We need our own mobile vision inspection cell. Car plants call us in when a batch of small round parts is suspect, and our crews still sort by eye. I want to roll a cell into the customer's hall, plug it in and have one person feed it. We'll build five a year ourselves. Parts are 30 to 50 mm across and 10 to 15 mm high. Design the handling for 0.5 kg a part and 5 kg lying on any one stretch, moving at 3 to 12 m/min. Each part ends up as good, scrap or rework, and the good ones get counted after sorting. If the signal to the scrap sorting is lost, parts must land in scrap, not with the good ones. Good parts mustn't get marked once they've passed.

It has to go through a 1.2 m by 2.1 m doorway, be no longer than 1.9 m and weigh at most 400 kg. Halls are dry, 5 to 40 °C. On site we get 400 V three-phase from a 16 A five-pin IEC 60309 plug, and air at 6 bar. Keep the draw under 500 W. We switch part types often, so camera height must adjust by hand over at least 200 mm.

Good parts drop into the customer's box on the floor, up to 200 mm high. The scrap and rework boxes stay inside the cell's outline, weigh up to 30 kg together and get swapped many times a shift without tools. Nobody may reach a dangerous moving part, from the loading side or through any outlet: work to ISO 13857 and ISO 13855.

**Design reasoning**

## What the brief fixes

A solid steel disc of 50 x 15 mm weighs 0.23 kg, so 0.5 kg a part leaves a factor of two. The forces are small: 5 kg sliding at a friction of 0.3 drags with 15 N. Three things shape the cell instead: three ways out, a dead signal that must mean scrap, and four openings through which a hand could follow the parts.

## Three ways out of one lane

| Question | Chosen | Rejected | Why it loses |
|---|---|---|---|
| Scrap | tilting tray between two belts | side pusher | without a signal it stays still and scrap passes as good |
| Rework | cylinder behind the belt, drawing parts to the rear | the same cylinder in front, pushing | its body is 320 mm long; only 210 mm lies between the frame's front and the belt's rail |
| Loading guard | slot 18 mm high | higher opening with an 850 mm tunnel | the tunnel would start 624 mm outside the frame; length about 2.1 m |
| Reject boxes | light curtain across an open bay | tunnels of 850 mm | at 40° they fall 546 mm from a 600 mm ceiling and end below the bay floor |
| Frame | welded steel tube | bolted aluminium profile | 54 tube ends to keep tight between sites |

The infeed belt's top is at 1035 mm and the outfeed's at 930 mm. The tray bridges the 105 mm step at 36°, so parts slide up to a friction of tan 36° = 0.73. Its last 20 mm flatten to 15° to land them on the second belt. Open, it leaves about 80 mm for a 50 mm part to fall through the deck. The valve is piped so that no current means open.

The rework blade starts 25 mm in front of the belt and ends with its face at y = 395. The chute's lip ends at y = 398. A 30 mm part then has its centre at y = 410, past the lip, and tips in.

## Belts, tray and blade: need against supply

| Axis | Needs | Has |
|---|---|---|
| Each belt | 50 N x 0.3 x 25 mm = 0.4 N m | 90 W at 1400 rpm, 30:1, 60 %: 11 N m; the infeed is held to 2 N m |
| Tray | part and tray, about 1 N m | 120 N x 71 mm = 8.5 N m shut; x 61 mm = 7.3 N m open |
| Blade | about 1.5 N of friction | 245 N drawing |

A speed of 12 m/min on a 50 mm drum is 76 rpm, or 82 Hz at the motor; 3 m/min is 20 Hz. Wired in delta on a 400 V inverter, the motor keeps its torque to 87 Hz.

Each drum hangs under its belt, with two snub rollers above it. The end rollers can then be only 20 mm across. Tension comes from one snub, which moves 9 mm each way, so the ends stay put and the transfer plate keeps its 1.2 mm gap. The drum runs in two 6202 bearings, the rear one free to float. The gearmotor slides on the drum's shaft, and a turned adapter takes its torque.

## Seeing and counting

The inspection camera and a square of four bar lights slide on one upright: 250 mm of travel for the camera, on two clamp levers, and 100 mm for the light. Two guides set the lane from 20 to 110 mm. A second camera counts good parts at the end of the outfeed. Light sensors 7 mm above the belts see a 10 mm part and time everything.

## Keeping hands out

- **Loading.** The slot is under 20 mm, for which ISO 13857 asks 120 mm. The nearest roller is 216 mm behind the gate.
- **Good parts.** The outlet falls in the 850 mm class. The reach is 428 mm up the spout plus 439 mm up the tunnel, 867 mm in all.
- **Bay.** The curtain resolves 14 mm, so S = K x T. Curtain and relay take about 0.03 s.

| Moving part | Stopping time | S | Reach |
|---|---|---|---|
| Belt, braked | 0.23 s | 2000 x 0.23 = 460 mm | 394 + 150 + 382 = 926 mm |
| Blade, if it finishes its stroke | 0.53 s | 1600 x 0.53 = 848 mm | 394 + 150 + 472 = 1016 mm |

The inverters must therefore brake the belts; coasting would take too long. Two coded switches watch the door, but don't lock it. These, three stop buttons and the curtain open two contactors in series and vent the air. The safety relay's instant contacts act on the inverters' stop inputs and the air. Its delayed contacts open the contactors after 0.5 s: the belts stand after 0.23 s, and until then the inverters need the supply to brake with. The 10 kg door has a pull handle, as a finger hole could catch a finger when the door swings.

## Materials and processes at five cells a year

Nothing here repays a mould or a die, so the shapes suit saw, laser, brake, mill and lathe.

| Family | Material | Process | What it asks of the shape |
|---|---|---|---|
| Frame | S235 tube 40 x 40 x 2 | sawn, welded, powder coated | square cuts; tabs carry the panels |
| Panels, chutes | DC01, 1.5 and 2 mm | laser, brake | 6.6 mm holes on M5 absorb weld error |
| Panes, door | polycarbonate, 5 and 10 mm | routed | flat outlines |
| Deck | 5052, 10 mm | laser, tapped | threads for posts, stands and ducts |
| Posts, beam | 6063 T-slot profile | sawn, tapped | settings slide in the slots |
| Beds, rails, drive plates | 6061 | milled | holes in line with the roller axes |
| Drums | 11SMnPb30 | turned | crowned by 0.4 mm |
| Axles | stainless 303 | turned | shoulders for the bearings |
| Tray, guides, cheeks | stainless 304 | laser, brake | no coating for parts to wear off |
| Blade | acetal | sawn, milled | only plastic touches the part |
| Spout linings | soft polyurethane, 3 mm | cut with a knife | flat outlines; glue holds them |

Castors, belts, gearmotors, cylinders, optics and rail-mounted electrics are bought.

## Cables and air

The 400 V gear sits low on the right and the controls above it, behind the partition. Motor cables drop through the deck at the front; most signal cables run in a duct at the rear. The camera leads are tied on slide and upright, and the loop between bows to the rear as the camera comes down. Air enters at the back, passes a soft-start and dump valve, and feeds each cylinder by two hoses.

## Building and servicing

The frame is welded and coated, then takes castors, bay wall, floors, power panel and deck. Partition and posts follow. Each conveyor is built on the bench and lowered in: outfeed, tray, infeed. The rework chute, blade and optics come next, panels and door last. For a belt change the conveyor stays on its front legs with its motor wired; the rear legs, drive plate and rail come off, after the gate, guides and left pane, or the transfer plate and rework chute.

## Check against the brief

| Target | Verdict |
|---|---|
| Doorway 1.2 x 2.1 m | met: 1902 mm high; 1044 mm wide with brake pedals swung out |
| Length 1.9 m | met: 1704 mm from belt to spout |
| 400 kg | to be weighed: estimated at 288 kg, perhaps 333 kg with every fitting. On three castors, 400 kg is 133 kg each, against 200 |
| Part size | met at the gate: 18 mm clear for 15 |
| 0.5 kg a part, 5 kg a stretch, 3 to 12 m/min | met by drives and cylinders |
| Lost signal means scrap | to be tested, also with the air vented |
| Counting | to be tested |
| Good parts unmarked | missed: the spout is lined with 3 mm of soft polyurethane where parts would strike steel, but they still fall up to 650 mm. Soft flaps must break the fall. Their number, length and stiffness have to be worked out in trials, which must show that parts neither mark nor jam. The model doesn't have the flaps, and can't be released without them |
| Under 500 W | met at the brief's loads, which ask far less than 90 W a belt: 2 x 90 / 0.6 + 132 / 0.9 = 447 W. Full torque on both belts at 82 Hz would take about 640 W; with the infeed held to 2 N m, the same sum gives about 440 W |
| Plug, air | met: the inlet is a five-pole IEC 60309 for 400 V and 16 A, and the cylinders' forces above are those at 6 bar |
| 5 to 40 °C | to be tested: a fan cools the 400 V cabinet, but none cools the controls above it, whose heat has to be worked out before release |
| Camera travel 200 mm | met: 250 mm, and still 231 mm with the light at its highest |
| Floor box 200 mm | met: spout ends at 220 mm |
| Reject boxes 30 kg | swapped without tools; floor to be tested. Its 1.5 mm sheet would sag over 830 mm, so a frame tube under its middle leaves two spans of 395 mm. With all 30 kg spread over one of them, it still bends about 7 mm |
| ISO 13857 | met for reach through loading slot and good-parts outlet. The belt's loading end lies open to the hand; its pull toward the gate is to be tested. At 11 N m that would be 11 / 0.025 = 440 N, so the infeed's inverter limits the torque to 2 N m when it drives, or 80 N; braking keeps 11 N m. ISO/TS 15066 allows a hand 140 N, and 5 kg ask for 0.4 N m. The test must show that the belt still starts them, and how hard it pulls until the motor's rotor has slowed |
| ISO 13855 | missed at the door: a blade that takes 0.5 s to finish its stroke asks for 1600 x 0.5 = 800 mm, and it starts 170 mm behind the door. A guard lock must hold the door until belts and blade stand; the model doesn't have one yet. At the bay, to be tested: stopping times must be measured. The blade has 168 mm to spare, so it may take up to 1016 / 1600 = 0.63 s. A collar below the rework chute's mouth gives 150 mm of that; without it only 18 mm would be left. It leaves the rework box 200 mm of height, and a 50 mm part 85 mm to fall through |

Trade-offs, and what stays open:

- Open: a dead rework signal lets a rework part through as good. The controller must stop the outfeed when the blade's reed switches report no stroke, and a test must show that it does.
- Changing a box stops the cell.
- Parts over 18 mm high can't be run.
- Camera and light can meet if the camera is in its lowest 19 mm and the light in its highest 19 mm.
- A jam at the drive's 20 N m peak would load each bearing of a nose roller with 800 N, too much for its size. The inverters therefore allow 11 N m at most, or 440 N. The belt's own tension comes on top, and the total is still to be checked against the bearing's static rating.

design.py (build123d, millimetres) builds the pieces and their assembly, and ends with product, the parts list, where each made piece names the folder of its shop programs. Its other words: bodies: what moves as one, the first standing still; joins: how the copies of a body hold; joints: a tree, each at 0 in the pose drawn; stops: copies that meet at the end of a range; loops: pins that close a linkage; couples: gears, screws, belts and cables; cables: drawn only; order: each copy with the way it comes from, and how far; show: about six seconds of the product at work; carries: the load of its use; yearly: how many are made in a year; spec: the ratings, loads, sizes and flows of such a product; drives: what moves each axis; tools: tool points with their payload. Part 1 of 5:

FILE: design.py
"""Mobile vision inspection cell: two belts, a camera station, a scrap flap and an ejector in a guarded frame."""

import math
from collections import namedtuple

from build123d import *


UP, DOWN, LEFT, RIGHT, FRONT, REAR = (0, 0, 1), (0, 0, -1), (-1, 0, 0), (1, 0, 0), (0, -1, 0), (0, 1, 0)
CUT = Mode.SUBTRACT
CLEAR = {4: 4.5, 5: 5.5, 6: 6.6, 8: 9}  # ISO 273 clearance holes
PITCH = {4: 0.7, 5: 0.8, 6: 1, 8: 1.25}


def corners(x, y):
    return [(i * x / 2, j * y / 2) for i in (-1, 1) for j in (-1, 1)]


def sloped(along, above, degrees, start=(0, 0)):
    """The point that lies so far along a slope and so far above it."""
    c, s = math.cos(math.radians(degrees)), math.sin(math.radians(degrees))
    return (start[0] + along * c - above * s, start[1] + along * s + above * c)


# Frame
LENGTH, DEPTH, HEIGHT = 1370, 910, 1900
TUBE, TUBE_WALL, TUBE_R = 40, 2, 3
HALF = TUBE / 2
UNDERSIDE, APRON_Z, WAIST, SILL = 150, 545, 805, 1100
FLOOR, LINTEL = UNDERSIDE + TUBE, HEIGHT - TUBE
BAY_X, DOOR_X, REAR_X, WALL_X = 618, 867, 715, 1015  # left faces of the dividers and the partition
BEARER_TOP = 600
BEARER_NUTS = [DEPTH / 2 + 235 * k for k in (-1.5, -0.5, 0.5, 1.5)]
RIVET_NUT_D, RIVET_NUT_L, SHEET_NUT_D, SHEET_NUT_L, NUT_NECK = 7, 12, 6, 10, 4  # M5 and M4 as set; the neck has no thread
STUD_L, STUD_FLANGE, STUD_HOLE = 15, 1, 8
TAB, TAB_T, PAD, PAD_T = 30, 5, 40, 10
SHEET, THIN, PANE, GAP = 2, 1.5, 5, 5
RIM_BREAK = 0.3  # x 45 degrees, on the cut edges of sheets that a hand meets
KERB_H, KERB_X = 85, BAY_X - 0.5
BAY_FLOOR_HOLES = [(TUBE + TAB / 2, y) for y in (150, 380, 760)] + [(BAY_X - TAB / 2, 760)]
CABINET_FLOOR_HOLES = [(x, y) for x in (BAY_X + TUBE + TAB / 2, LENGTH - TUBE - TAB / 2) for y in (150, 760)]
ROOF_STUDS = [(x, y) for x in (150, 650, 1220) for y in (TUBE + TAB / 2, DEPTH - TUBE - TAB / 2)]
WALL_POSTS, WALL_SCREWS, WALL_FLANGE, SKIRT_TABS = (180, 410), (1030, 1240, 1450, 1660), 25, (-380, 0, 380)  # behind the partition
WALL_HOLES = [(y, z) for y in WALL_POSTS for z in WALL_SCREWS]
SILL_NOTCH = ((DEPTH, SILL - HALF), 2 * (TUBE + GAP), TUBE + 6)

# Castors
CASTOR_L, CASTOR_W, CASTOR_PLATE_T, CASTOR_TOP_T = 105, 85, 10, 3
CASTOR_HOLES = corners(80, 60)
WHEEL_D, WHEEL_W, TRAIL = 110, 35, 40
AXLE_DROP = UNDERSIDE - CASTOR_PLATE_T - WHEEL_D / 2

# Door
DOOR_MID, DOOR_T = (WAIST + LINTEL) / 2, 10
HINGE_X, HINGE_Y, HINGE_H, LEAF_T = TUBE + GAP / 2, -4, 48, 3
HINGE_Z = [DOOR_MID + 455 * k for k in (-1, 0, 1)]
LEAF_REACH, LEAF_HOLES = HINGE_X - HALF, (-14, 14)
CATCH_Y, CATCH_Z, CATCH_HOLES, CATCH_DEPTH = 28, (890, 1555), (-27, 27), 24
STRIKE_T, STRIKE_W, STRIKE_HOLES, MAGNET_HOLES = 7, 18, [(-16, -11), (-16, 11)], [(-34, -16), (34, -16)]
SWITCH_X, SWITCH_Y, SWITCH_HOLES, SWITCH_L, SWITCH_H = 755, 30, (-36, 36), 88, 13  # 3 from its magnet; it switches within 7
HANDLE_X, HANDLE_HOLES, HANDLE_W, HANDLE_H = DOOR_X - 45, [(0, -60), (0, 60)], 14, 40

# A light curtain closes the open bay from the floor to the deck; its two bars lie on the jambs, behind the apron
CURTAIN_L, CURTAIN_SPAN, CURTAIN_T, CURTAIN_Z = 400, (-10, 20), 13.2, (FLOOR + BEARER_TOP) / 2
CURTAIN_BEAMS, CURTAIN_SOCKET, CURTAIN_SOCKET_L, CURTAIN_HOLES, CURTAIN_SINK = 13, 185, 12, [(0, -90), (0, 90)], 5.5
CURTAIN_LEAD_D, CURTAIN_LEAD_X, CURTAIN_LEAD_Y, BAY_GROMMET_AT = 4, 676, 75, (150, 520)
BAY_CLIPS, CABINET_CLIPS, RISER_CLIP = (130, 290, 450), (280, 680), 900
BAY_WAYS, CURTAIN_RISER_WAYS = [(x, 0, CURTAIN_LEAD_D) for x in (-7, 7)], [(-13, y, CURTAIN_LEAD_D) for y in (3, -3)]

# Deck and what stands on it
DECK_T = 10
DECK = BEARER_TOP + DECK_T
PADS = [(x, y) for x in (SHEET + TUBE + PAD / 2, BAY_X - PAD / 2, LENGTH - SHEET - TUBE - PAD / 2) for y in (110, 800)]
STRIP_W, STRIP_H, STRIP_SCREW_Y, SEAM = 64, 20, 54, 0.5
STRIPS = {"Bay strip": (TUBE, BAY_X), "Cabinet strip": (BAY_X + TUBE, LENGTH - TUBE)}
PROFILE, PROFILE_R, SLOT, LIP, SLOT_DEPTH, CORE = 40, 2, 10, 5, 12.5, 6.8  # T-slot profile 40 x 40, slot 10
SLOT_FLANK = [(x, PROFILE / 2 - deep) for x, deep in ((SLOT / 2, SLOT_DEPTH), (SLOT, SLOT_DEPTH - SLOT / 2), (SLOT, LIP), (SLOT / 2, LIP), (SLOT / 2, 0))]
CORE_THREAD, NUT_L, SLIDER = 25, 20, 40  # SLIDER: between the two threads of a sliding nut
FOOT_L, FOOT_T, FOOT_HOLES = 100, 10, [(-36, 0), (36, 0)]
BASE, BASE_HOLES = (80, 100), corners(56, 72)
SLOT_PINS, SLOT_PIN_L, KEY_HOLE = [(0, way * (PROFILE - LIP) / 2) for way in (1, -1)], 20, 14  # pins in the slots clock a profile
POST_Z, WASHER_T = DECK + FOOT_T, 1.6
BEAM_Y, BEAM_X, BEAM_POSTS = 225, (45, 985), (85, 860)
GROMMET_D, MOTOR_GROMMET, MAINS_GROMMET, RISER_GROMMET = 40, (710, 135), (1240, 560), (1100, 800)
POWER_WAYS, RISER_WAYS = [(0, y, 7) for y in (-6, 6)], [(*sloped(8, 0, 120 * k), 5) for k in range(3)] + [(0, 0, 4), (5, 12, 3)]  # place and diameter of each cable
WALL_WAYS, TRUNK_WAYS = [(x, 0, 5) for x in (7, -7)], [(12 - 8 * (k % 4), 10 * (k // 4) - 10, d) for k, d in enumerate((5, 4, 4, 2, 6, 2.5, 2.5, 2, 5, 4))]
TRUNK_GROMMET_D, SKIRT_CABLE_Z = 50, 660

# Conveyors
Conveyor = namedtuple("Conveyor", "name tail nose top legs screws")
INFEED = Conveyor("infeed", tail=-221, nose=422, top=1035, legs=(125, 343), screws=(-180, 390))
OUTFEED = Conveyor("outfeed", tail=579, nose=997, top=930, legs=(673, 918), screws=(620,))
CONVEYORS = (INFEED, OUTFEED)
LANE_Y, BELT_W, BELT_T = 295, 150, 1
BED_W, BED_T, RAIL_H, RAIL_T = 154, 15, 20, 8
SIDE = BED_W / 2 + RAIL_T
RAIL_SLOT = (-165, -80)
ROLLER_D, ROLLER_L, ROLLER_BORE, AXLE_D, AXLE_THREAD = 20, 152, 13, 10, 12
Bearing = namedtuple("Bearing", "bore outside width split")
B688, B6202 = Bearing(8, 16, 5, 10.6), Bearing(15, 35, 11, 21.4)
DRUM_D, CROWN, DRUM_BACK, DRUM_DROP = 50, 0.4, 164, 64
SNUBS = [(x, DRUM_DROP - ROLLER_D - BELT_T) for x in (13, -22)]  # from the drum's axis; the first is the take-up
TAKE_UP, TAKE_UP_DEPTH, JACK_DEPTH, JACK_NUT_H = 9, 12, 8, 2.5  # the travel each way
DRIVE_PLATE_T, DRIVE_PLATE_BORE, END_PLAY = 15, 30, 0.5
FIXED_SEAT = (B6202.outside - 0.02, B6202.width)  # N7, and its depth
LOOSE_SEAT = (B6202.outside + 0.01, B6202.width + END_PLAY)  # H7: the rear bearing floats
DRIVE_PLATE_END, DRIVE_PLATE_TOP = 40, 71
DRIVE_PLATE = [(-105, DRIVE_PLATE_TOP), (-105, 20), (-45, -42), (DRIVE_PLATE_END, -42), (DRIVE_PLATE_END, DRIVE_PLATE_TOP)]
DRIVE_PLATE_HOLES = [(x, DRUM_DROP) for x in (-90, -30, 30)]
GEAR_OUT, GEAR_W, WORM_DROP = 160, 55, 30  # size 30 worm unit: bore 14 H7, spigot 55, 4 x M6 on a 65 circle
GEAR_BORE, GEAR_SPIGOT, GEAR_HOLES = 14, 55, [sloped(65 / 2, 0, 45 + 90 * k) for k in range(4)]
ADAPTER_D, ADAPTER_BORE, ADAPTER_L = 78, 22, GEAR_OUT - GEAR_W / 2 - SIDE - DRIVE_PLATE_T
ADAPTER_SINK_D, ADAPTER_SINK = 11, 6.5
KEY_W, KEY_L, KEY_DEPTH, DRUM_END = 5, 40, 3, 188  # DIN 6885 A
MOTOR_D, MOTOR_FLANGE, MOTOR_L = 110, 55, 163  # IEC 56 B14
MOTOR_GLAND = (-162, -100, 0)
LEG_T, LEG_RISE, SENSOR_RISE, SENSOR_L = 3, 19, 7, 32

# Guides
LANE, LANE_RANGE, GUIDE_H, GUIDE_T, GUIDE_R = 70, (20, 110), 32, 4, 5
GUIDE_TIP, GUIDE_KNEE, GUIDE_END, FLARE = -139, -70, 170, 35
BLOCK_X, BLOCK_W, BLOCK_T, BLOCK_HOLES = (-47, 48), 35, 15, (-9, 9)
BLOCK_Y = SIDE + BLOCK_T / 2

# A gate inside the left pane leaves of its window a slot under 20 high, for which ISO 13857 asks 120 to a moving part
GATE_GAP, GATE_W, GATE_H, GATE_HOLES, GATE_DROP = 18, 210, 60, [(-80, 40), (80, 40)], 3  # GATE_DROP: it can be let down so far in its slots
GATE_AT, GATE_ROOM = (LANE_Y, INFEED.top + GATE_GAP), 3  # GATE_ROOM: round its edge, in the guides' notches

# Work
WORK_D, WORK_H, WORK_BORE = 50, 15, 20
WORK_AT = [(245, LANE_Y, INFEED.top), (790, 250, OUTFEED.top)]

# Scrap flap
FLAP_X, FLAP_Z, FLAP_SLOPE = 437, 1012, -36  # shut, the tray lies 4 under the tangent to the belt's nose; open, its edge is clear of the parts
FLAP_SPAN, FLAP_W, FLAP_RIM, FLAP_HOLES = (-6, 137), 168, 14, (-60, 60)
RUN_OUT_L, RUN_OUT_BEND = 20, 21  # a flatter end lands the parts on the outfeed without tripping them
SHAFT_D, SHAFT_FLAT, JOURNAL, BUSH_D = 14, 5, 8, 10
LUG_PIN, LUG_T, PIN_D, CLEVIS_W, CLEVIS_L = (72, -9), 5, 6, 12, 24
ANCHOR_X, ANCHOR_H, ANCHOR_HOLES, FLAP_STROKE = 300, 20, [(-20, 0), (-42, 0)], 50
ANCHOR_SPAN, ANCHOR_W, ANCHOR_TOP, ANCHOR_T, EYE_W = (-52, 8), 22, 28, 5, 12
FORK_W = EYE_W + 0.3
FLAP_PORTS, FLAP_SWITCHES = (24, 108), (42, 90)  # along the cylinder
LUG_XZ = sloped(*LUG_PIN, FLAP_SLOPE, (FLAP_X, FLAP_Z))
RAM = Vector(LUG_XZ[0] - ANCHOR_X, 0, LUG_XZ[1] - WAIST - ANCHOR_H)
STAND_T, STAND_Y, STAND_X, STAND_HOLES, STAND_FOOT = 5, 90, (-11, 113), (23, 73), 29
STAND_SLOT, STAND_EAR = [(93, -148), (93, -88)], [(STAND_X[1], -144), (145, -136), (145, -114), (STAND_X[1], -104)]
CHEEK_X, CHEEK_Z, CHEEK_SLOPE, CHEEK_L, CHEEK_H, CHEEK_CORNER = 442, 998, -30, 147, 107, (-7, -8)
CHEEK_SCREWS, CHEEK_LIGHT = [(18, 12), (103, 12)], (7, 82)
SCRAP_X, SCRAP_W, SCRAP_H = 520, 160, 150
SCRAP_HOLES = [(-SCRAP_W / 2 - 15, y) for y in (-50, 50)]
# Scrap and rework leave by closed tunnels that end behind the light curtain; the reach through that of the good parts is over 850 (ISO 13857)
SCRAP_SLOPE, SCRAP_L, SCRAP_WALL, SCRAP_FLANGE = -40, 340, 75, 28
SCRAP_MOUTH = SCRAP_W + 4
SCRAP_FLOOR_NUTS, SCRAP_LID_NUTS = [(-18, -55), (-18, 55)], [(SCRAP_MOUTH + 18, -55)]

# Ejector and chutes
EJECTOR_X, EJECTOR_Y, EJECTOR_Z, EJECTOR_STROKE = 760, 404, 1042, 200
EJECTOR_W, EJECTOR_H, EJECTOR_L, ROD_PITCH, YOKE_T = 42, 95, 320, 34, 12
EJECTOR_CAP, YOKE_HOLES = 24, [(0, -17), (0, 17)]
SADDLE_W, SADDLE_T, SADDLE_SPAN, DOWEL_D, DOWEL_L = 50, 10, (-80, 110), 6, 16
DOWEL_SEAT = DOWEL_L / 2  # pressed so deep into the cylinder
DOWEL_HOLE, DOWEL_SLOT, DOWEL_FLOAT = DOWEL_D + 0.02, DOWEL_D + 0.05, 1  # slip fits in the saddle, and the room each way along the slot
EJECTOR_HOLES, EJECTOR_DOWELS = [(x, y) for x in (-14, 14) for y in (38, 98)], [(-14, -68), (14, 68)]  # from the post
EJECTOR_POST_TOP = EJECTOR_Z - EJECTOR_H / 2 - SADDLE_T
THROTTLES, THROTTLE_Z, EJECTOR_SWITCHES = (16, 308), 84, (50, 50 + EJECTOR_STROKE)
PUSHER_W, PUSHER_T, PUSHER_SPAN = 66, 8, (-96, 33)
BLADE_L, BLADE_H, BLADE_T, BLADE_Z, BLADE_HOLES = 124, 35, 25, -91, [(-22, -84), (22, -84)]
BLADE_FRONT, BLADE_GROOVE = 12, PUSHER_T + 0.2
REWORK_AT, REWORK_W, REWORK_L, REWORK_WALL, REWORK_SLOPE = (437, 507, 545), 160, 535, 110, 40
REWORK_LIP, REWORK_LIP_Y, REWORK_DROP, REWORK_SCREWS = (698, 822), (381, 398), (344, 522), (845, 880)
REWORK_COLLAR = 150  # below the chute's mouth; it lengthens the reach to the blade (ISO 13855)
REWORK_FEET = [(REWORK_DROP[0] - 20, REWORK_AT[1] + y) for y in (-50, 50)]
EJECTOR_POST_Y = REWORK_AT[1] + (REWORK_W + PROFILE) / 2
TRANSFER_EDGE, TRANSFER_SLOPE, TRANSFER_L, TRANSFER_ROOT = (11.5, 7.2), -40, 26, 10  # from the nose roller: 1.2 off the belt
TRANSFER_SCREWS = (965, 978)
EXIT_Z, EXIT_W, EXIT_WALL, EXIT_SLOPE, EXIT_HOLES = 913, 178, 66, -37, (-25, 25)
EXIT_RUN = LENGTH - WALL_X - 2 * SHEET
EXIT_DROP = EXIT_RUN * math.tan(math.radians(-EXIT_SLOPE))
EXIT_H = EXIT_WALL / math.cos(math.radians(EXIT_SLOPE))
EXIT_SCREWS = (EXIT_H + 20, -EXIT_DROP - 22)
SPOUT_Z, SPOUT_W, SPOUT_DEPTH, SPOUT_FLANGE = (220, 740), 186, 100, 26
SPOUT_HOLES = [(way * (SPOUT_W / 2 + 16), z) for way in (-1, 1) for z in (280, 690)]
LINING, LINING_TOP = 3, 640  # soft, where good parts strike; on the panel it ends below the chute

# Camera station
COLUMN_X, COLUMN_Y, COLUMN_TOP = 221, 442, 1498
CAMERA_W, CAMERA_H, CAMERA_Z, CAMERA_HOLES, CAMERA_PLATE_T = 44, 50, 1492, (18, 38), 8
ARM_Z, ARM_Y = COLUMN_TOP - PROFILE / 2, LANE_Y + CAMERA_W / 2 + CAMERA_PLATE_T
SLIDE_T, ARM_NUTS, LEVER_NUTS, CAMERA_RANGE = 6, [(-87, 0), (-42, 0)], [(0, -10), (0, -10 - SLIDER)], (-250, 0)
BAR_L, BAR_W, BAR_H, BAR_END_HOLE, BAR_BACK_HOLES = 150, 20, 24, 5, (0, 24)
SQUARE = (BAR_L + BAR_W) / 2
LIGHT_Z, LIGHT_ARM_T, LIGHT_ARM_H, LIGHT_NUTS, LIGHT_RANGE = 1162, 5, 50, (-12, SLIDER - 12), (-60, 40)
HOOD_Y, HOOD_TOP, HOOD_L, HOOD_W, HOOD_H, HOOD_HOLES = 252, 1380, 125, 152, 110, [(-40, 14), (40, 14)]
COUNTER_Z, COUNTER_CABLE_Z, WALL_GROMMET_D = 1280, 1360, 25  # the counting camera in the hood
COUNTER_LIGHT_AT, COUNTER_LIGHT, COUNTER_LIGHT_HOLES, LIGHT_PLUG_HOLE = (236, 1287), (64, 30, 40), [(-20, 0), (20, 0)], 14  # beside it
COMPUTER_Y, COMPUTER_Z, COMPUTER, COMPUTER_HOLES = 110, 1433, (126, 362, 84), corners(75, 320)
HOOD_SIDE_HOLE, COMPUTER_SCREWS = (61, -92), corners(96, 316)
BACKDROP = [(330, 990), (600, 990), (600, 840), (903, 840), (903, 1830), (330, 1830)]

# Air
AIR_PLATE_X, AIR_PLATE_Z, AIR_PLATE_T = (77, 503), (755, 1090), 3
AIR_Y = DEPTH - TUBE - AIR_PLATE_T
AIR_PLATE_HOLES = [(x, WAIST + TAB / 2) for x in (110, 485)] + [(x, SILL - TUBE - TAB / 2) for x in (250, 485)]
SERVICE_AT, SERVICE_OUT, VALVES_AT, AIR_HOLES = (155, 1022), 42, (390, 872), [(-45, 0), (45, 0)]
VALVE_PORTS, AIR_INLET = [(-25, 35), (-25, 55), (5, 35), (5, 55)], (100, 700)

# Electrics
BACKPLATE_W, POWER_AT, CONTROL_AT, CONTROL_H, SPACER_L = 590, (990, 300), (570, 1610), 380, 45
POWER_H = BEARER_TOP - FLOOR - THIN
POWER_HOLES = [(x, 18) for x in (-250, 250)]
SPACERS = [(y, CONTROL_AT[1] + z) for y in (350, 845) for z in (-175, 175)]
DIN_L, DUCT, DUCT_WALL, DUCT_Y, DUCT_PITCH, DECK_DUCT = 560, 40, 1.5, 135, 20, (640, 720)
DIN_HOLES = [(-250, 0), (250, 0)]
DIN_PITCH = 100  # of the screws in the rail that carries the inverters and the power supply
DIN_MID_HOLES = [(x, 0) for x in range(DIN_HOLES[0][0] + DIN_PITCH, DIN_HOLES[1][0], DIN_PITCH)]
Module = namedtuple("Module", "width height depth")
MODULES = {
    "Terminal block": Module(56, 60, 48), "Breaker": Module(54, 85, 72), "Contactor": Module(45, 70, 85),
    "Power supply": Module(60, 125, 115), "Inverter": Module(72, 145, 130), "Controller": Module(150, 100, 75),
    "Fuse block": Module(66, 75, 60), "Safety relay": Module(70, 100, 115), "Light controller": Module(45, 100, 90),
    "Network switch": Module(40, 110, 75),
}
POWER_ROW = {"Terminal block-1": -220, "Breaker-1": -160, "Breaker-2": -100, "Contactor-1": -40, "Contactor-2": 20,
             "Power supply-1": 80, "Inverter-1": 160, "Inverter-2": 240}
CONTROL_ROW = {"Network switch-1": -220, "Safety relay-1": -140, "Controller-1": 0, "Light controller-1": 120, "Fuse block-1": 220}
BUTTON_HOLE, BLOCK_DEPTH = 22.5, 46  # IEC 60947-5-1
SCREEN_AT, SCREEN_CUT, SCREEN_HOLES = (250, 1500), (176, 124), corners(196, 144)
STOP_AT, RESET_AT, BEACON_AT, REAR_STOP_AT = (190, 1330), (310, 1330), (250, 1760), (1200, 1330)
INFEED_STOP_AT = (470, 945)  # at the loading place, behind the belt
ISOLATOR_AT, ISOLATOR_W, ISOLATOR_DEPTH, ISOLATOR_SQUARE, ISOLATOR_HOLES = (MAINS_GROMMET[1], 690), 64, 60, 6, corners(48, 48)
INLET_AT, INLET_CUT, INLET_HOLES = (780, 300), 54, corners(60, 60)
FAN_AT, FAN_CUT, FAN_HOLES, FAN_DEPTH, FILTER_DEPTH = [(800, 300), (1190, 480)], 116, corners(132, 132), 45, 16
JUNCTION_AT, JUNCTION_HOLES, JUNCTION_SOCKETS = (420, 80), [(-68, 0), (68, 0)], (-45, -27, -9, 9, 27, 45)
EARTH_AT = [(LENGTH - SHEET - TUBE - TAB / 2, 200, BEARER_TOP - HALF - TAB_T), (1200, 180, BEARER_TOP)]  # frame and deck
EARTHED = {"Cabinet front": (685, 260), "Bay partition": (200, 260), "Cabinet back": (715, 420), "Outlet panel": (130, 260)}  # masked from the powder
FLOOR_EARTH, BACKPLATE_EARTH, EARTH_LUG_T, EARTH_LUG_L = (690, 100), (-242, -95), 1, 20
DECK_CLIPS, POST_CLIPS, CLIP_RISE = (600, 760, 920), (1000, 1380, 1760), 7
# Ties keep the leads that start over the lane off the belt and the flap, and out of the rework chute
SLIDE_CLIP, COLUMN_CLIP, CLIP_PAIR, CHEEK_CLIP, EJECTOR_CLIP = -64, 1060, (10, -10), (7, 52), (-24, -216)

# Screws: standard, thread, length. Those of castors, conveyors, flap and ejector are set with medium threadlocker.
SCREWS = {
    "Castor bolt": ("ISO4017", 8, 12), "Panel screw": ("ISO7380", 5, 8), "Floor screw": ("ISO7380", 5, 8),
    "Bearer screw": ("ISO7380", 5, 12), "Deck screw": ("ISO4762", 8, 20), "Foot screw": ("ISO4762", 8, 20),
    "Core screw": ("ISO10642", 8, 25), "Beam screw": ("ISO4762", 8, 60), "Slot screw": ("ISO7380", 6, 12),
    "Long slot screw": ("ISO7380", 6, 16), "Stop screw": ("ISO4026", 6, 12), "Axle screw": ("ISO7380", 4, 16),
    "Snub screw": ("ISO7380", 4, 30), "Bed screw": ("ISO7380", 5, 16), "Drive plate screw": ("ISO7380", 5, 35),
    "Adapter screw": ("ISO4762", 6, 50), "Front leg screw": ("ISO7380", 5, 20), "Rear leg screw": ("ISO4762", 5, 45),
    "Block screw": ("ISO7380", 5, 35), "Guide screw": ("ISO7380", 6, 12), "Flap screw": ("ISO7380", 4, 12),
    "Stand screw": ("ISO4762", 6, 16), "Cheek screw": ("ISO7380", 5, 8), "Scrap duct screw": ("ISO7380", 5, 10),
    "Ejector screw": ("ISO4762", 6, 20), "Yoke screw": ("ISO7380", 6, 20), "Blade screw": ("ISO7380", 5, 20),
    "Light screw": ("ISO4762", 4, 30), "Light arm screw": ("ISO4762", 4, 12), "Camera screw": ("ISO4762", 4, 12),
    "Sheet screw": ("ISO7380", 4, 8), "Cabinet screw": ("ISO7380", 4, 12), "Spacer screw": ("ISO7380", 5, 10),
    "Air plate screw": ("ISO7380", 5, 8), "Hinge screw": ("ISO7380", 5, 12), "Door screw": ("ISO7380", 5, 25),
    "Catch screw": ("ISO7380", 5, 16), "Switch screw": ("ISO7380", 5, 20), "Earth screw": ("ISO7380", 5, 12),
    "Backplate screw": ("ISO7380", 4, 20), "Pane screw": ("ISO7380", 5, 10), "Jack screw": ("ISO4017", 5, 35),
    "Transfer screw": ("ISO7380", 5, 20), "Strip screw": ("ISO7380", 5, 10), "Wall screw": ("ISO7380", 5, 16),
    "Spout screw": ("ISO7380", 4, 20), "Security screw": ("ISO7380", 4, 16), "Gate screw": ("ISO7380", 5, 20),
    "Curtain screw": ("ISO7380", 5, 12), "Handle screw": ("ISO7380", 5, 20),
}
HEADS = {  # diameter, height, key
    "ISO7380": {4: (7.6, 2.2, 2.5), 5: (9.5, 2.75, 3), 6: (10.5, 3.3, 4)},
    "ISO4762": {4: (7, 4, 3), 5: (8.5, 5, 4), 6: (10, 6, 5), 8: (13, 8, 6)},
    "ISO10642": {8: (17.9, 4.95, 5)}, "ISO4017": {5: (8, 3.5, 0), 8: (13, 5.3, 0)}, "ISO4026": {6: (6, 0, 3)},
}


# ---------------------------------------------------------------- Features

def at(x, y, z, up=UP, along=None):
    """A place whose z axis points to up; on an upright face its y axis is plumb."""
    return Plane((x, y, z), along or (RIGHT if up in (UP, DOWN) else Vector(UP).cross(Vector(up))), up).location


def on(place, points, z=0, up=UP):
    return [place * at(x, y, z, up) for x, y in points]


def block(x, y, z, mode=Mode.ADD):
    """A box; each size is (from, to), or one number for a centred width."""
    spans = [sorted(s) if isinstance(s, tuple) else (-s / 2, s / 2) for s in (x, y, z)]
    with Locations(tuple(s[0] for s in spans)):
        Box(*(s[1] - s[0] for s in spans), align=Align.MIN, mode=mode)


def boss(d, z, x=0, y=0, mode=Mode.ADD, place=Location()):
    with Locations(place * Pos(x, y, sum(z) / 2)):
        Cylinder(d / 2, abs(z[1] - z[0]), mode=mode)


def drill(places, d, depth=None):
    with Locations(*places):
        Hole(d / 2, depth)


def outline(points, r=0):
    with BuildSketch() as sketch:
        with BuildLine():
            FilletPolyline(*points, radius=r, close=True) if r else Polyline(*points, close=True)
        make_face()
    return sketch.sketch


def oblong(x, y, r=0):
    (x0, x1), (y0, y1) = [s if isinstance(s, tuple) else (-s / 2, s / 2) for s in (x, y)]
    return outline([(x0, y0), (x1, y0), (x1, y1), (x0, y1)], r)


def slot(a, b, width):
    with BuildSketch() as sketch:
        SlotCenterPoint((Vector(a) + Vector(b)) / 2, b, width)
    return sketch.sketch


def hexagon(flats):
    with BuildSketch() as sketch:
        RegularPolygon(flats / 2, 6, major_radius=False)
    return sketch.sketch


def folded(points, t, r):
    """The section of a folded sheet: one face runs through the points, the metal lies to its left."""
    path = [Vector(p) for p in points]
    lefts = [Vector(UP).cross(b - a).normalized() for a, b in zip(path, path[1:])]
    back = [p + (m + n) * (t / (1 + m.dot(n))) for p, m, n in zip(path, lefts[:1] + lefts, lefts + lefts[-1:])]
    with BuildSketch() as sketch:
        add(outline(path + back[::-1]))
        for p, q, m, n in zip(path[1:], back[1:], lefts, lefts[1:]):
            inner, outer = (q, p) if m.cross(n).Z > 0 else (p, q)
            fillet(sketch.vertices().sort_by_distance(inner)[0], r)
            fillet(sketch.vertices().sort_by_distance(outer)[0], r + t)
    return sketch.sketch


def pad(sketch, z, plane=Plane.XY, mode=Mode.ADD):
    """Extrudes a sketch between two heights over a plane, or to one centred width."""
    z0, z1 = z if isinstance(z, tuple) else (-z / 2, z / 2)
    extrude(plane.offset(z0) * sketch, z1 - z0, dir=plane.z_dir, mode=mode)


def spin(profile, place=Location(), mode=Mode.ADD):
    """Revolves a closed profile of (diameter, z) about z."""
    revolve(place * (Plane.XZ * outline([(d / 2, z) for d, z in profile])), Axis.Z.located(place), mode=mode)


def both_ends(profile):
    return profile + [(d, -z) for d, z in profile[::-1]]


def break_rim(piece, t, where=lambda edge: True):
    """Takes the sharp edges off the cut outline of a sheet; the break runs on round its bends and corners."""
    flats = piece.faces().filter_by(GeomType.PLANE)
    rim = flats.filter_by(lambda face: face.area < t * face.outer_wire().length / 2)
    skin = [edge for face in flats - rim for edge in face.outer_wire().edges()]
    chamfer([edge for edge in rim.edges() if edge in skin and where(edge)], RIM_BREAK)


def ring(bore, outside, z):
    with BuildPart() as piece:
        boss(outside, z)
        boss(bore, z, mode=CUT)
    return piece.part


# ---------------------------------------------------------------- Welded frame

LOW_TOP, FAR_X, FAR_Y = WAIST - TUBE, LENGTH - TUBE, DEPTH - TUBE
CUT_LIST = {
    "Hinge post": HEIGHT - UNDERSIDE, "Corner post": HEIGHT - UNDERSIDE, "Long rail": FAR_X - TUBE, "Header rail": FAR_X - TUBE,
    "Cross rail": FAR_Y - TUBE, "End bearer": FAR_Y - TUBE, "Short tube": LOW_TOP - FLOOR, "Catch post": LINTEL - WAIST,
    "Rear divider": LINTEL - WAIST, "Rear sill": REAR_X - TUBE, "Wall post": LINTEL - WAIST,
    "Floor bearer": BAY_X - TUBE,
}
NUTS_IN = {
    "Hinge post": [at(0, -HALF, z + dz - UNDERSIDE, FRONT) for z in HINGE_Z for dz in LEAF_HOLES],
    "Catch post": [at(-HALF, CATCH_Y - HALF, z + dz - WAIST, LEFT) for z in CATCH_Z for dz in CATCH_HOLES],
    "Header rail": [at(SWITCH_Y - HALF, -HALF, SWITCH_X + dx - TUBE, FRONT) for dx in SWITCH_HOLES],
    "End bearer": [at(HALF, 0, y - TUBE, RIGHT) for y in BEARER_NUTS],
    "Wall post": [at(-HALF, 0, z - WAIST, LEFT) for z in WALL_SCREWS],
}


def tube(name):
    with BuildPart() as piece:
        with BuildSketch():
            RectangleRounded(TUBE, TUBE, TUBE_R)
            RectangleRounded(TUBE - 2 * TUBE_WALL, TUBE - 2 * TUBE_WALL, TUBE_R - TUBE_WALL, mode=CUT)
        extrude(amount=CUT_LIST[name])
        if name in NUTS_IN:
            drill(NUTS_IN[name], RIVET_NUT_D, 2 * TUBE_WALL)
    return piece.part


def make_corner_post():
    return tube("Corner post")


def make_hinge_post():
    return tube("Hinge post")


def make_long_rail():
    return tube("Long rail")


def make_header_rail():
    return tube("Header rail")


def make_cross_rail():
    return tube("Cross rail")


def make_end_bearer():
    return tube("End bearer")


def make_short_tube():
    """The two lower dividers, and the right half of the rear sill."""
    return tube("Short tube")


def make_catch_post():
    return tube("Catch post")


def make_rear_divider():
    return tube("Rear divider")


def make_rear_sill():
    return tube("Rear sill")


def make_wall_post():
    return tube("Wall post")


def make_floor_bearer():
    """Halves the span of the bay's floor."""
    return tube("Floor bearer")


def weld_plate(length, width, t, d, holes=((0, 0),)):
    with BuildPart() as piece:
        with BuildSketch():
            RectangleRounded(length, width, 3)
        extrude(amount=-t)
        drill(holes, d)
    return piece.part


def make_tab():
    return weld_plate(TAB, TAB, TAB_T, 5)


def make_roof_tab():
    return weld_plate(TAB, TAB, TAB_T, STUD_HOLE)


def make_deck_pad():
    return weld_plate(PAD, PAD, PAD_T, 8)


def make_castor_plate():
    return weld_plate(CASTOR_L, CASTOR_W, CASTOR_PLATE_T, 8, CASTOR_HOLES)


# ---------------------------------------------------------------- Panels and glazing

Opening = namedtuple("Opening", "place width height thick tabs")


def opening(a, b, out, across=2, high=2, thick=SHEET, sill=True):
    """A field of the frame between two corners, with tabs evenly spaced round its edge."""
    a, b = Vector(a), Vector(b)
    width, height = b.X - a.X + b.Y - a.Y, b.Z - a.Z
    tabs = [((i / (across - 1) - 0.5) * (width - TAB), (j / (high - 1) - 0.5) * (height - TAB))
            for i in range(across) for j in range(high) if i in (0, across - 1) or j == high - 1 or (j == 0 and sill)]
    return Opening(at(*(a + b) / 2, out), width, height, thick, tabs)


SKIRT = opening((WALL_X, 0, DECK + SHEET - GAP), (WALL_X, DEPTH, LOW_TOP), LEFT)
OPENINGS = {
    "Left pane": opening((0, TUBE, WAIST), (0, FAR_Y, LINTEL), LEFT, 3, 4, PANE),
    "Left panel": opening((0, TUBE, FLOOR), (0, FAR_Y, LOW_TOP), LEFT, 3, 3),
    "Apron": opening((TUBE, 0, APRON_Z), (BAY_X, 0, LOW_TOP), FRONT, 3, 2, sill=False),
    "Cabinet front": opening((BAY_X + TUBE, 0, FLOOR), (FAR_X, 0, LOW_TOP), FRONT, 3, 3),
    "Upper front": opening((DOOR_X + TUBE, 0, WAIST), (FAR_X, 0, LINTEL), FRONT, 2, 4),
    "Rear pane": opening((TUBE, DEPTH, SILL), (REAR_X, DEPTH, LINTEL), REAR, 3, 3, PANE),
    "Rear strip": opening((TUBE, DEPTH, WAIST), (REAR_X, DEPTH, SILL - TUBE), REAR),
    "Upper back": opening((REAR_X + TUBE, DEPTH, WAIST), (FAR_X, DEPTH, LINTEL), REAR, 2, 3),
    "Bay back": opening((TUBE, DEPTH, FLOOR), (BAY_X, DEPTH, LOW_TOP), REAR, thick=THIN),
    "Cabinet back": opening((BAY_X + TUBE, DEPTH, FLOOR), (FAR_X, DEPTH, LOW_TOP), REAR),
    "Operator panel": opening((LENGTH, TUBE, WAIST), (LENGTH, FAR_Y, LINTEL), RIGHT, 3, 3),
    "Outlet panel": opening((LENGTH, TUBE, FLOOR), (LENGTH, FAR_Y, LOW_TOP), RIGHT, 3, 2),
    "Bay partition": opening((BAY_X + 4, TUBE, FLOOR), (BAY_X + 4, FAR_Y, BEARER_TOP - TUBE), LEFT, thick=THIN),
    "Partition": opening((WALL_X, TUBE, WAIST), (WALL_X, FAR_Y, LINTEL), LEFT),
    "Wall skirt": SKIRT._replace(tabs=[(y, (SKIRT.height - TAB) / 2) for y in SKIRT_TABS]),
}


def spot(name, where, points=((0, 0),)):
    """Points on a panel, about a spot given by its distance along the frame and its height."""
    plane = Plane(OPENINGS[name].place)
    middle = plane.to_local_coords(Vector(where[0], where[0], where[1]))
    return [(middle.X + x, middle.Y + y) for x, y in points]


def pierce(name, windows, holes):
    """Cuts a panel's openings; windows are (spot, width, height), holes (spot, pattern, diameter)."""
    field = OPENINGS[name]
    for where, width, height in windows:
        pad(Pos(*spot(name, where)[0]) * oblong(width, height, 4), (-WALL_FLANGE, 0), mode=CUT)
    drill(field.tabs, CLEAR[6])  # oversize on M5, for the tolerance of the welded frame
    for where, pattern, d in holes:
        drill(spot(name, where, pattern), d)


def panel(name, windows=(), holes=()):
    """A flat panel on its tabs."""
    field = OPENINGS[name]
    with BuildPart() as piece:
        with BuildSketch():
            RectangleRounded(field.width - 2 * GAP, field.height - 2 * GAP, 3)
        extrude(amount=-field.thick)
        if field.thick != PANE:
            break_rim(piece, field.thick)
        pierce(name, windows, holes)
    return piece.part


ONE = [(0, 0)]
EXIT_PAIR = [(y, 0) for y in EXIT_HOLES]


def make_left_pane():
    return panel("Left pane", [((LANE_Y, INFEED.top + 7), 2 * SIDE + 12, 66)], [(INFEED_STOP_AT, ONE, BUTTON_HOLE), (GATE_AT, GATE_HOLES, CLEAR[6])])


def make_infeed_gate():
    """The origin is the middle of its lower edge, which is set on a gauge block that lies on the belt."""
    with BuildPart() as piece:
        with BuildSketch():
            add(oblong(GATE_W, (0, GATE_H), 3))
            for x, y in GATE_HOLES:
                add(slot((x, y), (x, y + GATE_DROP), CLEAR[6]), mode=CUT)
        extrude(amount=-PANE)
    return piece.part


def make_left_panel():
    return panel("Left panel", holes=[((y, BEARER_TOP - HALF), ONE, CLEAR[6]) for y in BEARER_NUTS])


def make_apron():
    return panel("Apron")


def make_cabinet_front():
    return panel("Cabinet front")


def make_upper_front():
    return panel("Upper front")


def make_rear_pane():
    return panel("Rear pane")


def make_rear_strip():
    return panel("Rear strip")


def make_upper_back():
    return panel("Upper back", holes=[(REAR_STOP_AT, ONE, BUTTON_HOLE)])


def make_bay_back():
    return panel("Bay back", holes=[(AIR_INLET, ONE, 16.5)])


def make_cabinet_back():
    return panel("Cabinet back", [(where, FAN_CUT, FAN_CUT) for where in FAN_AT], [(where, FAN_HOLES, SHEET_NUT_D) for where in FAN_AT])


def make_operator_panel():
    buttons = [(where, ONE, BUTTON_HOLE) for where in (STOP_AT, RESET_AT, BEACON_AT)]
    return panel("Operator panel", [(SCREEN_AT, *SCREEN_CUT)], [(SCREEN_AT, SCREEN_HOLES, CLEAR[4]), *buttons])


def make_outlet_panel():
    return panel("Outlet panel", [((LANE_Y, EXIT_Z - EXIT_DROP + EXIT_H / 2 - 2), EXIT_W + 4, EXIT_H + 6)],
                 [((LANE_Y, EXIT_Z + EXIT_SCREWS[1]), EXIT_PAIR, CLEAR[5]), ((LANE_Y, 0), SPOUT_HOLES, SHEET_NUT_D),
                  (ISOLATOR_AT, ONE, BUTTON_HOLE), (ISOLATOR_AT, ISOLATOR_HOLES, CLEAR[4]),
                  (INLET_AT, ONE, INLET_CUT), (INLET_AT, INLET_HOLES, SHEET_NUT_D)])


def make_bay_partition():
    return panel("Bay partition", holes=[(BAY_GROMMET_AT, ONE, WALL_GROMMET_D)])


def make_partition():
    """Reaches from skin to skin, with both upright edges folded, and is screwed to two posts beside camera and computer."""
    w = DEPTH / 2 - GAP
    with BuildPart() as piece:
        pad(folded([(w, -WALL_FLANGE), (w, 0), (-w, 0), (-w, -WALL_FLANGE)], SHEET, SHEET), OPENINGS["Partition"].height - 2 * GAP, Plane.XZ)
        pierce("Partition", [((LANE_Y, EXIT_Z + EXIT_H / 2 - 2), EXIT_W, EXIT_H + 4), ((COMPUTER_Y, COMPUTER_Z), 50, 130), SILL_NOTCH],
               [((LANE_Y, EXIT_Z + EXIT_SCREWS[0]), EXIT_PAIR, CLEAR[5]), ((COMPUTER_Y, COMPUTER_Z), COMPUTER_HOLES, CLEAR[4]),
                ((HOOD_Y, HOOD_TOP), HOOD_HOLES, SHEET_NUT_D), ((LANE_Y, COUNTER_Z), [(0, z) for z in CAMERA_HOLES], CLEAR[4]),
                (COUNTER_LIGHT_AT, COUNTER_LIGHT_HOLES, CLEAR[4]), (COUNTER_LIGHT_AT, ONE, LIGHT_PLUG_HOLE),
                ((LANE_Y, COUNTER_CABLE_Z), ONE, WALL_GROMMET_D), *[(where, ONE, CLEAR[5]) for where in SPACERS],
                *[(where, ONE, CLEAR[6]) for where in WALL_HOLES]])
    return piece.part


def make_wall_skirt():
    return panel("Wall skirt", holes=[((JUNCTION_AT[1], SKIRT_CABLE_Z), ONE, WALL_GROMMET_D), ((DECK_DUCT[1], SKIRT_CABLE_Z), ONE, TRUNK_GROMMET_D)])


def make_backdrop():
    where, width, height = SILL_NOTCH
    with BuildPart() as piece:
        pad(outline(BACKDROP, 3), (-SHEET, 0))
        pad(Pos(*where) * oblong(width, height, 4), (-SHEET, 0), mode=CUT)
        drill(SPACERS, CLEAR[5])
        drill([(WALL_POSTS[1], z) for z in WALL_SCREWS], CLEAR[6])
    return piece.part


def make_roof():
    with BuildPart() as piece:
        pad(oblong((0, LENGTH), (0, DEPTH), TUBE_R), (0, SHEET))
        break_rim(piece, SHEET)
    return piece.part


def folded_bay_floor():
    with BuildPart() as piece:
        pad(folded([(TUBE + 3, 0), (KERB_X, 0), (KERB_X, KERB_H)], THIN, THIN), (15 - DEPTH, -1), Plane.XZ)
        drill(BAY_FLOOR_HOLES, CLEAR[6])
    return piece.part


def make_bay_floor():
    with BuildPart() as piece:
        add(folded_bay_floor())
        break_rim(piece, THIN)
    return piece.part


def make_cabinet_floor():
    with BuildPart() as piece:
        pad(oblong((BAY_X + TUBE + 3, FAR_X - 3), (15, DEPTH - 15), 3), (0, THIN))
        drill(CABINET_FLOOR_HOLES, CLEAR[6])
        drill(on(Pos(*POWER_AT), POWER_HOLES), SHEET_NUT_D)
    return piece.part


def make_door():
    """The origin is under the hinge line, at floor level."""
    with BuildPart() as piece:
        pad(oblong((GAP / 2, DOOR_X - GAP - HINGE_X), (WAIST + GAP, LINTEL - GAP), 3), (-DOOR_T, 0))
        drill([(LEAF_REACH, z + dz) for z in HINGE_Z for dz in LEAF_HOLES], CLEAR[6])
        drill(on(Pos(HANDLE_X - HINGE_X, DOOR_MID), HANDLE_HOLES), CLEAR[5])
        drill([hole for z in CATCH_Z for hole in on(Pos(DOOR_X - HINGE_X, z), STRIKE_HOLES)] + on(Pos(SWITCH_X - HINGE_X, LINTEL), MAGNET_HOLES), CLEAR[5])
    return piece.part


def make_air_plate():
    with BuildPart() as piece:
        pad(oblong(AIR_PLATE_X, AIR_PLATE_Z, 3), (-AIR_PLATE_T, 0))
        drill(AIR_PLATE_HOLES, CLEAR[6])
        drill(on(Pos(*SERVICE_AT), AIR_HOLES) + on(Pos(*VALVES_AT), AIR_HOLES), CLEAR[5])
    return piece.part


BACKPLATE_HOLES = [(x, y) for x, _ in DIN_HOLES for y in (-DUCT_Y, 0, DUCT_Y)]


def make_power_backplate():
    h = POWER_H / 2
    with BuildPart() as piece:
        pad(folded([(h, -30), (h, 0), (-h, 0), (-h, -30)], SHEET, SHEET), BACKPLATE_W, Plane.YZ)
        drill(BACKPLATE_HOLES + DIN_MID_HOLES, SHEET_NUT_D)
        drill([BACKPLATE_EARTH], RIVET_NUT_D)
        drill([at(x, h, -back, REAR) for x, back in POWER_HOLES], SHEET_NUT_D, SHEET)
        drill([at(x, -h, -back, FRONT) for x, back in POWER_HOLES], CLEAR[5], SHEET)
    return piece.part


def make_control_backplate():
    with BuildPart() as piece:
        pad(oblong(BACKPLATE_W, CONTROL_H, 3), (-SHEET, 0))
        drill(BACKPLATE_HOLES, SHEET_NUT_D)
        drill([(y - CONTROL_AT[0], z - CONTROL_AT[1]) for y, z in SPACERS], CLEAR[5])
    return piece.part


def make_hood():
    w, bend = HOOD_W / 2, 2 * SHEET
    with BuildPart() as piece:
        pad(folded([(-0.5, w), (-HOOD_L, w), (-HOOD_L, -w), (-0.5, -w)], SHEET, SHEET), (-HOOD_H, -bend - SHEET))
        pad(folded([(-SHEET, 24), (-SHEET, 0), (-HOOD_L, 0), (-HOOD_L, -20)], SHEET, SHEET), HOOD_W - 3 * bend, Plane.XZ)
        block((bend + SHEET - HOOD_L, -bend - SHEET), HOOD_W, (-SHEET, 0))
        for side in (-1, 1):
            block((bend + SHEET - HOOD_L, -0.5), (side * w, side * (w - SHEET)), (-20, -SHEET - 0.5))
        drill([at(-SHEET, y, z, LEFT) for y, z in HOOD_HOLES], CLEAR[4], SHEET)
        drill([at(-HOOD_L, *HOOD_SIDE_HOLE, LEFT)], 8, SHEET)
    return piece.part


# ---------------------------------------------------------------- Deck, posts and beam

REAR_LEG_Y = LANE_Y + SIDE + PROFILE / 2
POSTS = {
    "Beam post": [(x, BEAM_Y) for x in BEAM_POSTS],
    "High rear leg": [(x, REAR_LEG_Y) for x in INFEED.legs],
    "Low rear leg": [(x, REAR_LEG_Y) for x in OUTFEED.legs],
    "Ejector post": [(EJECTOR_X, EJECTOR_POST_Y)],
    "Column": [(COLUMN_X, COLUMN_Y)],
}
BASES = POSTS["Ejector post"] + POSTS["Column"]
FEET = [where for row in POSTS.values() for where in row if where not in BASES]
FOOT_BOLTS = [on(Pos(*where), FOOT_HOLES) for where in FEET] + [on(Pos(*where), BASE_HOLES) for where in BASES]
STRIP_AT = {name: [Pos(sum(span) / 2, y) * Rot(0, 0, turn) for y, turn in ((0, 0), (DEPTH, 180))] for name, span in STRIPS.items()}
STRIP_HOLES = {name: [(k * ((b - a) / 2 - 40), STRIP_SCREW_Y) for k in (-1, 0, 1)] for name, (a, b) in STRIPS.items()}
STRIP_SCREWS = [hole for name, places in STRIP_AT.items() for place in places for hole in on(place, STRIP_HOLES[name])]

SCRAP_SPOUT = at(SCRAP_X, LANE_Y - SCRAP_MOUTH / 2, 0, UP, REAR)
SCRAP_HALVES = [Pos(SCRAP_X, LANE_Y) * Rot(0, 0, turn) for turn in (0, 180)]
STAND_FEET = [(FLAP_X + x, LANE_Y + STAND_Y + STAND_FOOT) for x in STAND_HOLES]


def make_deck():
    with BuildPart() as piece:
        with BuildSketch():
            add(oblong((8, LENGTH - 8), (TUBE + 4, FAR_Y - 4), 5))
            with Locations((SCRAP_X, LANE_Y)):
                RectangleRounded(SCRAP_W, SCRAP_W, 5, mode=CUT)
            add(Pos(0, REWORK_AT[1]) * oblong(REWORK_DROP, REWORK_W + 6, 5), mode=CUT)
        extrude(amount=-DECK_T)
        drill(PADS, 10)
        drill([MOTOR_GROMMET, MAINS_GROMMET, RISER_GROMMET], GROMMET_D)
        drill(BASES, KEY_HOLE)  # a key reaches the core screws from below
        drill([hole for holes in FOOT_BOLTS for hole in holes], 8)
        drill(STAND_FEET, 6)
        drill([hole for half in SCRAP_HALVES for hole in on(half, SCRAP_HOLES)] + STRIP_SCREWS + REWORK_FEET + [EARTH_AT[1][:2]], 5)
        drill(on(Pos(*DECK_DUCT), DIN_HOLES) + on(Pos(*JUNCTION_AT), JUNCTION_HOLES), 4)
        drill(on(Pos(*POWER_AT), POWER_HOLES) + on(SCRAP_SPOUT, SCRAP_FLOOR_NUTS + SCRAP_LID_NUTS), CLEAR[5])
    return piece.part


def strip(name):
    """Closes the deck to the outer panel with a kerb; its seams are sealed with mastic."""
    left, right = STRIPS[name]
    with BuildPart() as piece:
        pad(folded([(SHEET + SEAM, STRIP_H), (SHEET + SEAM, 0), (STRIP_W, 0)], THIN, THIN), right - left - 2 * SEAM, Plane.YZ)
        drill(STRIP_HOLES[name], CLEAR[6])
    return piece.part


def make_bay_strip():
    return strip("Bay strip")


def make_cabinet_strip():
    return strip("Cabinet strip")


def profile(length, tapped=True, cross_holes=(), d=CLEAR[5]):
    """T-slot profile along z; the core is tapped M8 at z = 0, and cross holes run along y."""
    groove = outline(SLOT_FLANK + [(-x, y) for x, y in SLOT_FLANK[::-1]])
    with BuildPart() as piece:
        with BuildSketch():
            RectangleRounded(PROFILE, PROFILE, PROFILE_R)
            Circle(CORE / 2, mode=CUT)
            with PolarLocations(0, 4):
                add(groove, mode=CUT)
        extrude(amount=length)
        if tapped:
            drill([at(0, 0, 0, DOWN)], 8, CORE_THREAD)
        if cross_holes:
            drill([at(0, 0, z, REAR) for z in cross_holes], d, PROFILE / 2 - SLOT_DEPTH)
    return piece.part


def axis_z(conveyor):
    return conveyor.top - BELT_T - ROLLER_D / 2


def pillar(top):
    """A profile that is tapped at both ends."""
    with BuildPart() as piece:
        add(profile(top - POST_Z))
        drill([at(0, 0, top - POST_Z)], 8, CORE_THREAD)
    return piece.part


def make_beam_post():
    return pillar(LOW_TOP)


def make_beam():
    return profile(BEAM_X[1] - BEAM_X[0], False, [x - BEAM_X[0] for x in BEAM_POSTS], CLEAR[8])


def make_high_rear_leg():
    return profile(INFEED.top + LEG_RISE - POST_Z, True, [axis_z(INFEED) - POST_Z])


def make_low_rear_leg():
    return profile(OUTFEED.top + LEG_RISE - POST_Z, True, [axis_z(OUTFEED) - POST_Z])


def make_ejector_post():
    return pillar(EJECTOR_POST_TOP)


def make_column():
    return profile(COLUMN_TOP - POST_Z)


def make_camera_arm():
    return profile(COLUMN_Y - PROFILE / 2 - ARM_Y)


def countersink(place):
    with Locations(place):
        CounterSinkHole(CLEAR[8] / 2, HEADS["ISO10642"][8][0] / 2, counter_sink_angle=90)


def make_foot_plate():
    with BuildPart() as piece:
        block(FOOT_L, PROFILE, (0, FOOT_T))
        drill(FOOT_HOLES, CLEAR[8])
        countersink(at(0, 0, 0, DOWN))
    return piece.part


def make_post_base():
    with BuildPart() as piece:
        block(*BASE, (0, FOOT_T))
        drill(BASE_HOLES, CLEAR[8])
        drill(SLOT_PINS, SLOT)
        countersink(at(0, 0, 0, DOWN))
    return piece.part


def dowel_slot():
    """Points at the first dowel, so that the second sets the heading alone, whatever their distance."""
    first, second = map(Vector, EJECTOR_DOWELS)
    reach = (second - first).normalized() * DOWEL_FLOAT
    return slot(second - reach, second + reach, DOWEL_SLOT)


def make_ejector_saddle():
    """Lies on the end of the post, and sets the cylinder's height, pitch and heading."""
    with BuildPart() as piece:
        block(SADDLE_W, SADDLE_SPAN, (0, SADDLE_T))
        drill(EJECTOR_HOLES, CLEAR[6])
        drill(EJECTOR_DOWELS[:1], DOWEL_HOLE)
        pad(dowel_slot(), (0, SADDLE_T), mode=CUT)
        drill(SLOT_PINS, SLOT)
        countersink(at(0, 0, SADDLE_T))
    return piece.part


def front_leg(conveyor):
    top = conveyor.top - WAIST
    with BuildPart() as piece:
        pad(folded([(-LEG_T, top + LEG_RISE), (-LEG_T, 0), (30, 0)], LEG_T, LEG_T), PROFILE, Plane.YZ)
        drill([(0, BEAM_Y - LANE_Y + SIDE)], CLEAR[6])
        drill([at(0, 0, axis_z(conveyor) - WAIST, FRONT)], CLEAR[5])
        drill([at(0, 0, top + SENSOR_RISE, FRONT)], 8)  # M8 x 1 for the sensor
    return piece.part


def make_high_front_leg():
    return front_leg(INFEED)


def make_low_front_leg():
    return front_leg(OUTFEED)


# ---------------------------------------------------------------- Conveyors

def bed_holes(conveyor):
    """Where screws pass through a side rail into the bed, from the nose roller."""
    fittings = [x + dx for x in BLOCK_X for dx in BLOCK_HOLES] if conveyor is INFEED else TRANSFER_SCREWS
    return [x - conveyor.nose for x in (*conveyor.screws, *conveyor.legs, *fittings)] + [x - DRUM_BACK for x, _ in DRIVE_PLATE_HOLES]


def side_rail(conveyor):
    axles = [(conveyor.tail - conveyor.nose, 0), (0, 0)]
    with BuildPart() as piece:
        with BuildSketch():
            add(slot(*axles, RAIL_H))
            if conveyor is INFEED:
                add(slot(*[(x - conveyor.nose, 0) for x in RAIL_SLOT], CLEAR[4]), mode=CUT)
        extrude(amount=-RAIL_T)
        drill(axles, CLEAR[4])
        drill([(x, 0) for x in bed_holes(conveyor)], CLEAR[5])
    return piece.part


def make_long_side_rail():
    return side_rail(INFEED)


def make_short_side_rail():
    return side_rail(OUTFEED)


def bed(conveyor):
    clear = ROLLER_D / 2 + 2
    with BuildPart() as piece:
        block((conveyor.tail - conveyor.nose + clear, -clear), BED_W, (ROLLER_D / 2 - BED_T, ROLLER_D / 2))
        drill([at(x, way[1] * BED_W / 2, 0, way) for x in bed_holes(conveyor) for way in (FRONT, REAR)], 5, 14)
    return piece.part


def make_long_bed():
    return bed(INFEED)


def make_short_bed():
    return bed(OUTFEED)


def make_roller():
    end, seat = ROLLER_L / 2, ROLLER_L / 2 - B688.width
    with BuildPart() as piece:
        spin(both_ends([(ROLLER_D, end - 0.4), (ROLLER_D - 0.8, end), (B688.outside + 0.6, end), (B688.outside - 0.01, end - 0.3),
                        (B688.outside - 0.01, seat), (ROLLER_BORE, seat)]))  # seats N7, with retaining compound
    return piece.part


def axle(end):
    seat, journal = ROLLER_L / 2 - B688.width - END_PLAY / 2, B688.bore - 0.01  # seats g6: the inner rings stand still
    spin(both_ends([(AXLE_D, seat), (journal, seat), (journal, end - 0.3), (journal - 0.6, end), (0, end)]))


def make_axle():
    end = BED_W / 2
    with BuildPart() as piece:
        axle(end)
        drill([at(0, 0, end), at(0, 0, -end, DOWN)], 4, AXLE_THREAD)
    return piece.part


def make_tension_axle():
    """Its long journals lie in the drive plates' slots, each against a jack screw."""
    with BuildPart() as piece:
        axle(SIDE + TAKE_UP_DEPTH - END_PLAY / 2)
    return piece.part


def take_up_slot():
    x, y = SNUBS[0]
    return slot((x - TAKE_UP, y), (x + TAKE_UP, y), B688.bore + 0.1)


def make_drum():
    end, seat, journal, stub = ROLLER_L / 2, SIDE + B6202.width, B6202.bore + 0.01, GEAR_BORE - 0.02  # seats m5, stub f7
    barrel = [(DRUM_D, end / 2), (DRUM_D - CROWN, end - 0.5), (DRUM_D - CROWN - 1, end), (20, end), (20, SIDE), (journal, SIDE)]
    rear = barrel + [(journal, seat - 0.5), (journal - 1, seat), (0, seat)]
    front = barrel + [(journal, seat), (stub, seat + 1), (stub, DRUM_END - 1), (stub - 2, DRUM_END), (0, DRUM_END)]
    reach = (KEY_L - KEY_W) / 2
    with BuildPart() as piece:
        spin(front + [(d, -z) for d, z in rear[::-1]])
        pad(slot((GEAR_OUT - reach, 0), (GEAR_OUT + reach, 0), KEY_W), (GEAR_BORE / 2 - KEY_DEPTH, GEAR_BORE), Plane.ZX, CUT)
    return piece.part


def drive_plate(driven):
    """The inner face is at z = 0, the drum's axis at the origin."""
    seat, deep = FIXED_SEAT if driven else LOOSE_SEAT
    with BuildPart() as piece:
        pad(outline(DRIVE_PLATE, 8), (0, DRIVE_PLATE_T))
        spin([(0, 0), (seat + 1, 0), (seat, 0.5), (seat, deep), (DRIVE_PLATE_BORE, deep),
              (DRIVE_PLATE_BORE, DRIVE_PLATE_T), (0, DRIVE_PLATE_T)], mode=CUT)
        drill(DRIVE_PLATE_HOLES, CLEAR[5])
        drill(SNUBS[1:], CLEAR[4])
        pad(take_up_slot(), (0, TAKE_UP_DEPTH), mode=CUT)
        boss(5, (SNUBS[0][0], DRIVE_PLATE_END), mode=CUT, place=at(0, SNUBS[0][1], JACK_DEPTH, RIGHT))  # M5 for the jack screw
        drill(GEAR_HOLES, CLEAR[6])  # in the rear plate they let a driver through to the gearmotor's screws
        if driven:
            drill(GEAR_HOLES, ADAPTER_SINK_D, ADAPTER_SINK)
    return piece.part


def make_front_drive_plate():
    return drive_plate(driven=True)


def make_rear_drive_plate():
    with BuildPart() as piece:
        mirror(drive_plate(driven=False), Plane.XY)
    return piece.part


def make_gear_adapter():
    pilot, recess = DRIVE_PLATE_BORE - 0.06, ADAPTER_L - 5
    with BuildPart() as piece:
        spin([(ADAPTER_BORE, -3), (pilot - 1, -3), (pilot, -2.5), (pilot, 0), (ADAPTER_D - 1, 0), (ADAPTER_D, 0.5), (ADAPTER_D, ADAPTER_L - 0.5),
              (ADAPTER_D - 1, ADAPTER_L), (GEAR_SPIGOT + 1, ADAPTER_L), (GEAR_SPIGOT, ADAPTER_L - 0.5), (GEAR_SPIGOT, recess), (ADAPTER_BORE, recess)])
        drill(GEAR_HOLES, CLEAR[6])
    return piece.part


def folded_guide():
    """The origin is on the belt, in the guiding face; the slots let the lane be set."""
    near, far = [BLOCK_Y - lane / 2 for lane in LANE_RANGE[::-1]]
    top = GUIDE_H + GUIDE_T
    with BuildPart() as piece:
        pad(folded([(GUIDE_END, 0), (GUIDE_KNEE, 0), (GUIDE_TIP, -FLARE)], GUIDE_T, GUIDE_R), (2, GUIDE_H - GUIDE_R - 1))
        for x in BLOCK_X:
            pad(folded([(0, 20), (0, top), (-far - 10, top)], GUIDE_T, GUIDE_R), (x - 11, x + 11), Plane.YZ)
            pad(slot((x, -near - 0.3), (x, 0.3 - far), CLEAR[6]), (GUIDE_H, top), mode=CUT)
        block((INFEED.legs[0] - 6, INFEED.legs[0] + 6), 10, (0, SENSOR_RISE + 6), CUT)  # lets the trigger's beam through
        block((PANE - GATE_ROOM, 2 * PANE + GATE_ROOM), 10, (GATE_GAP - GATE_ROOM, GUIDE_H), CUT)  # passes under the gate
    return piece.part
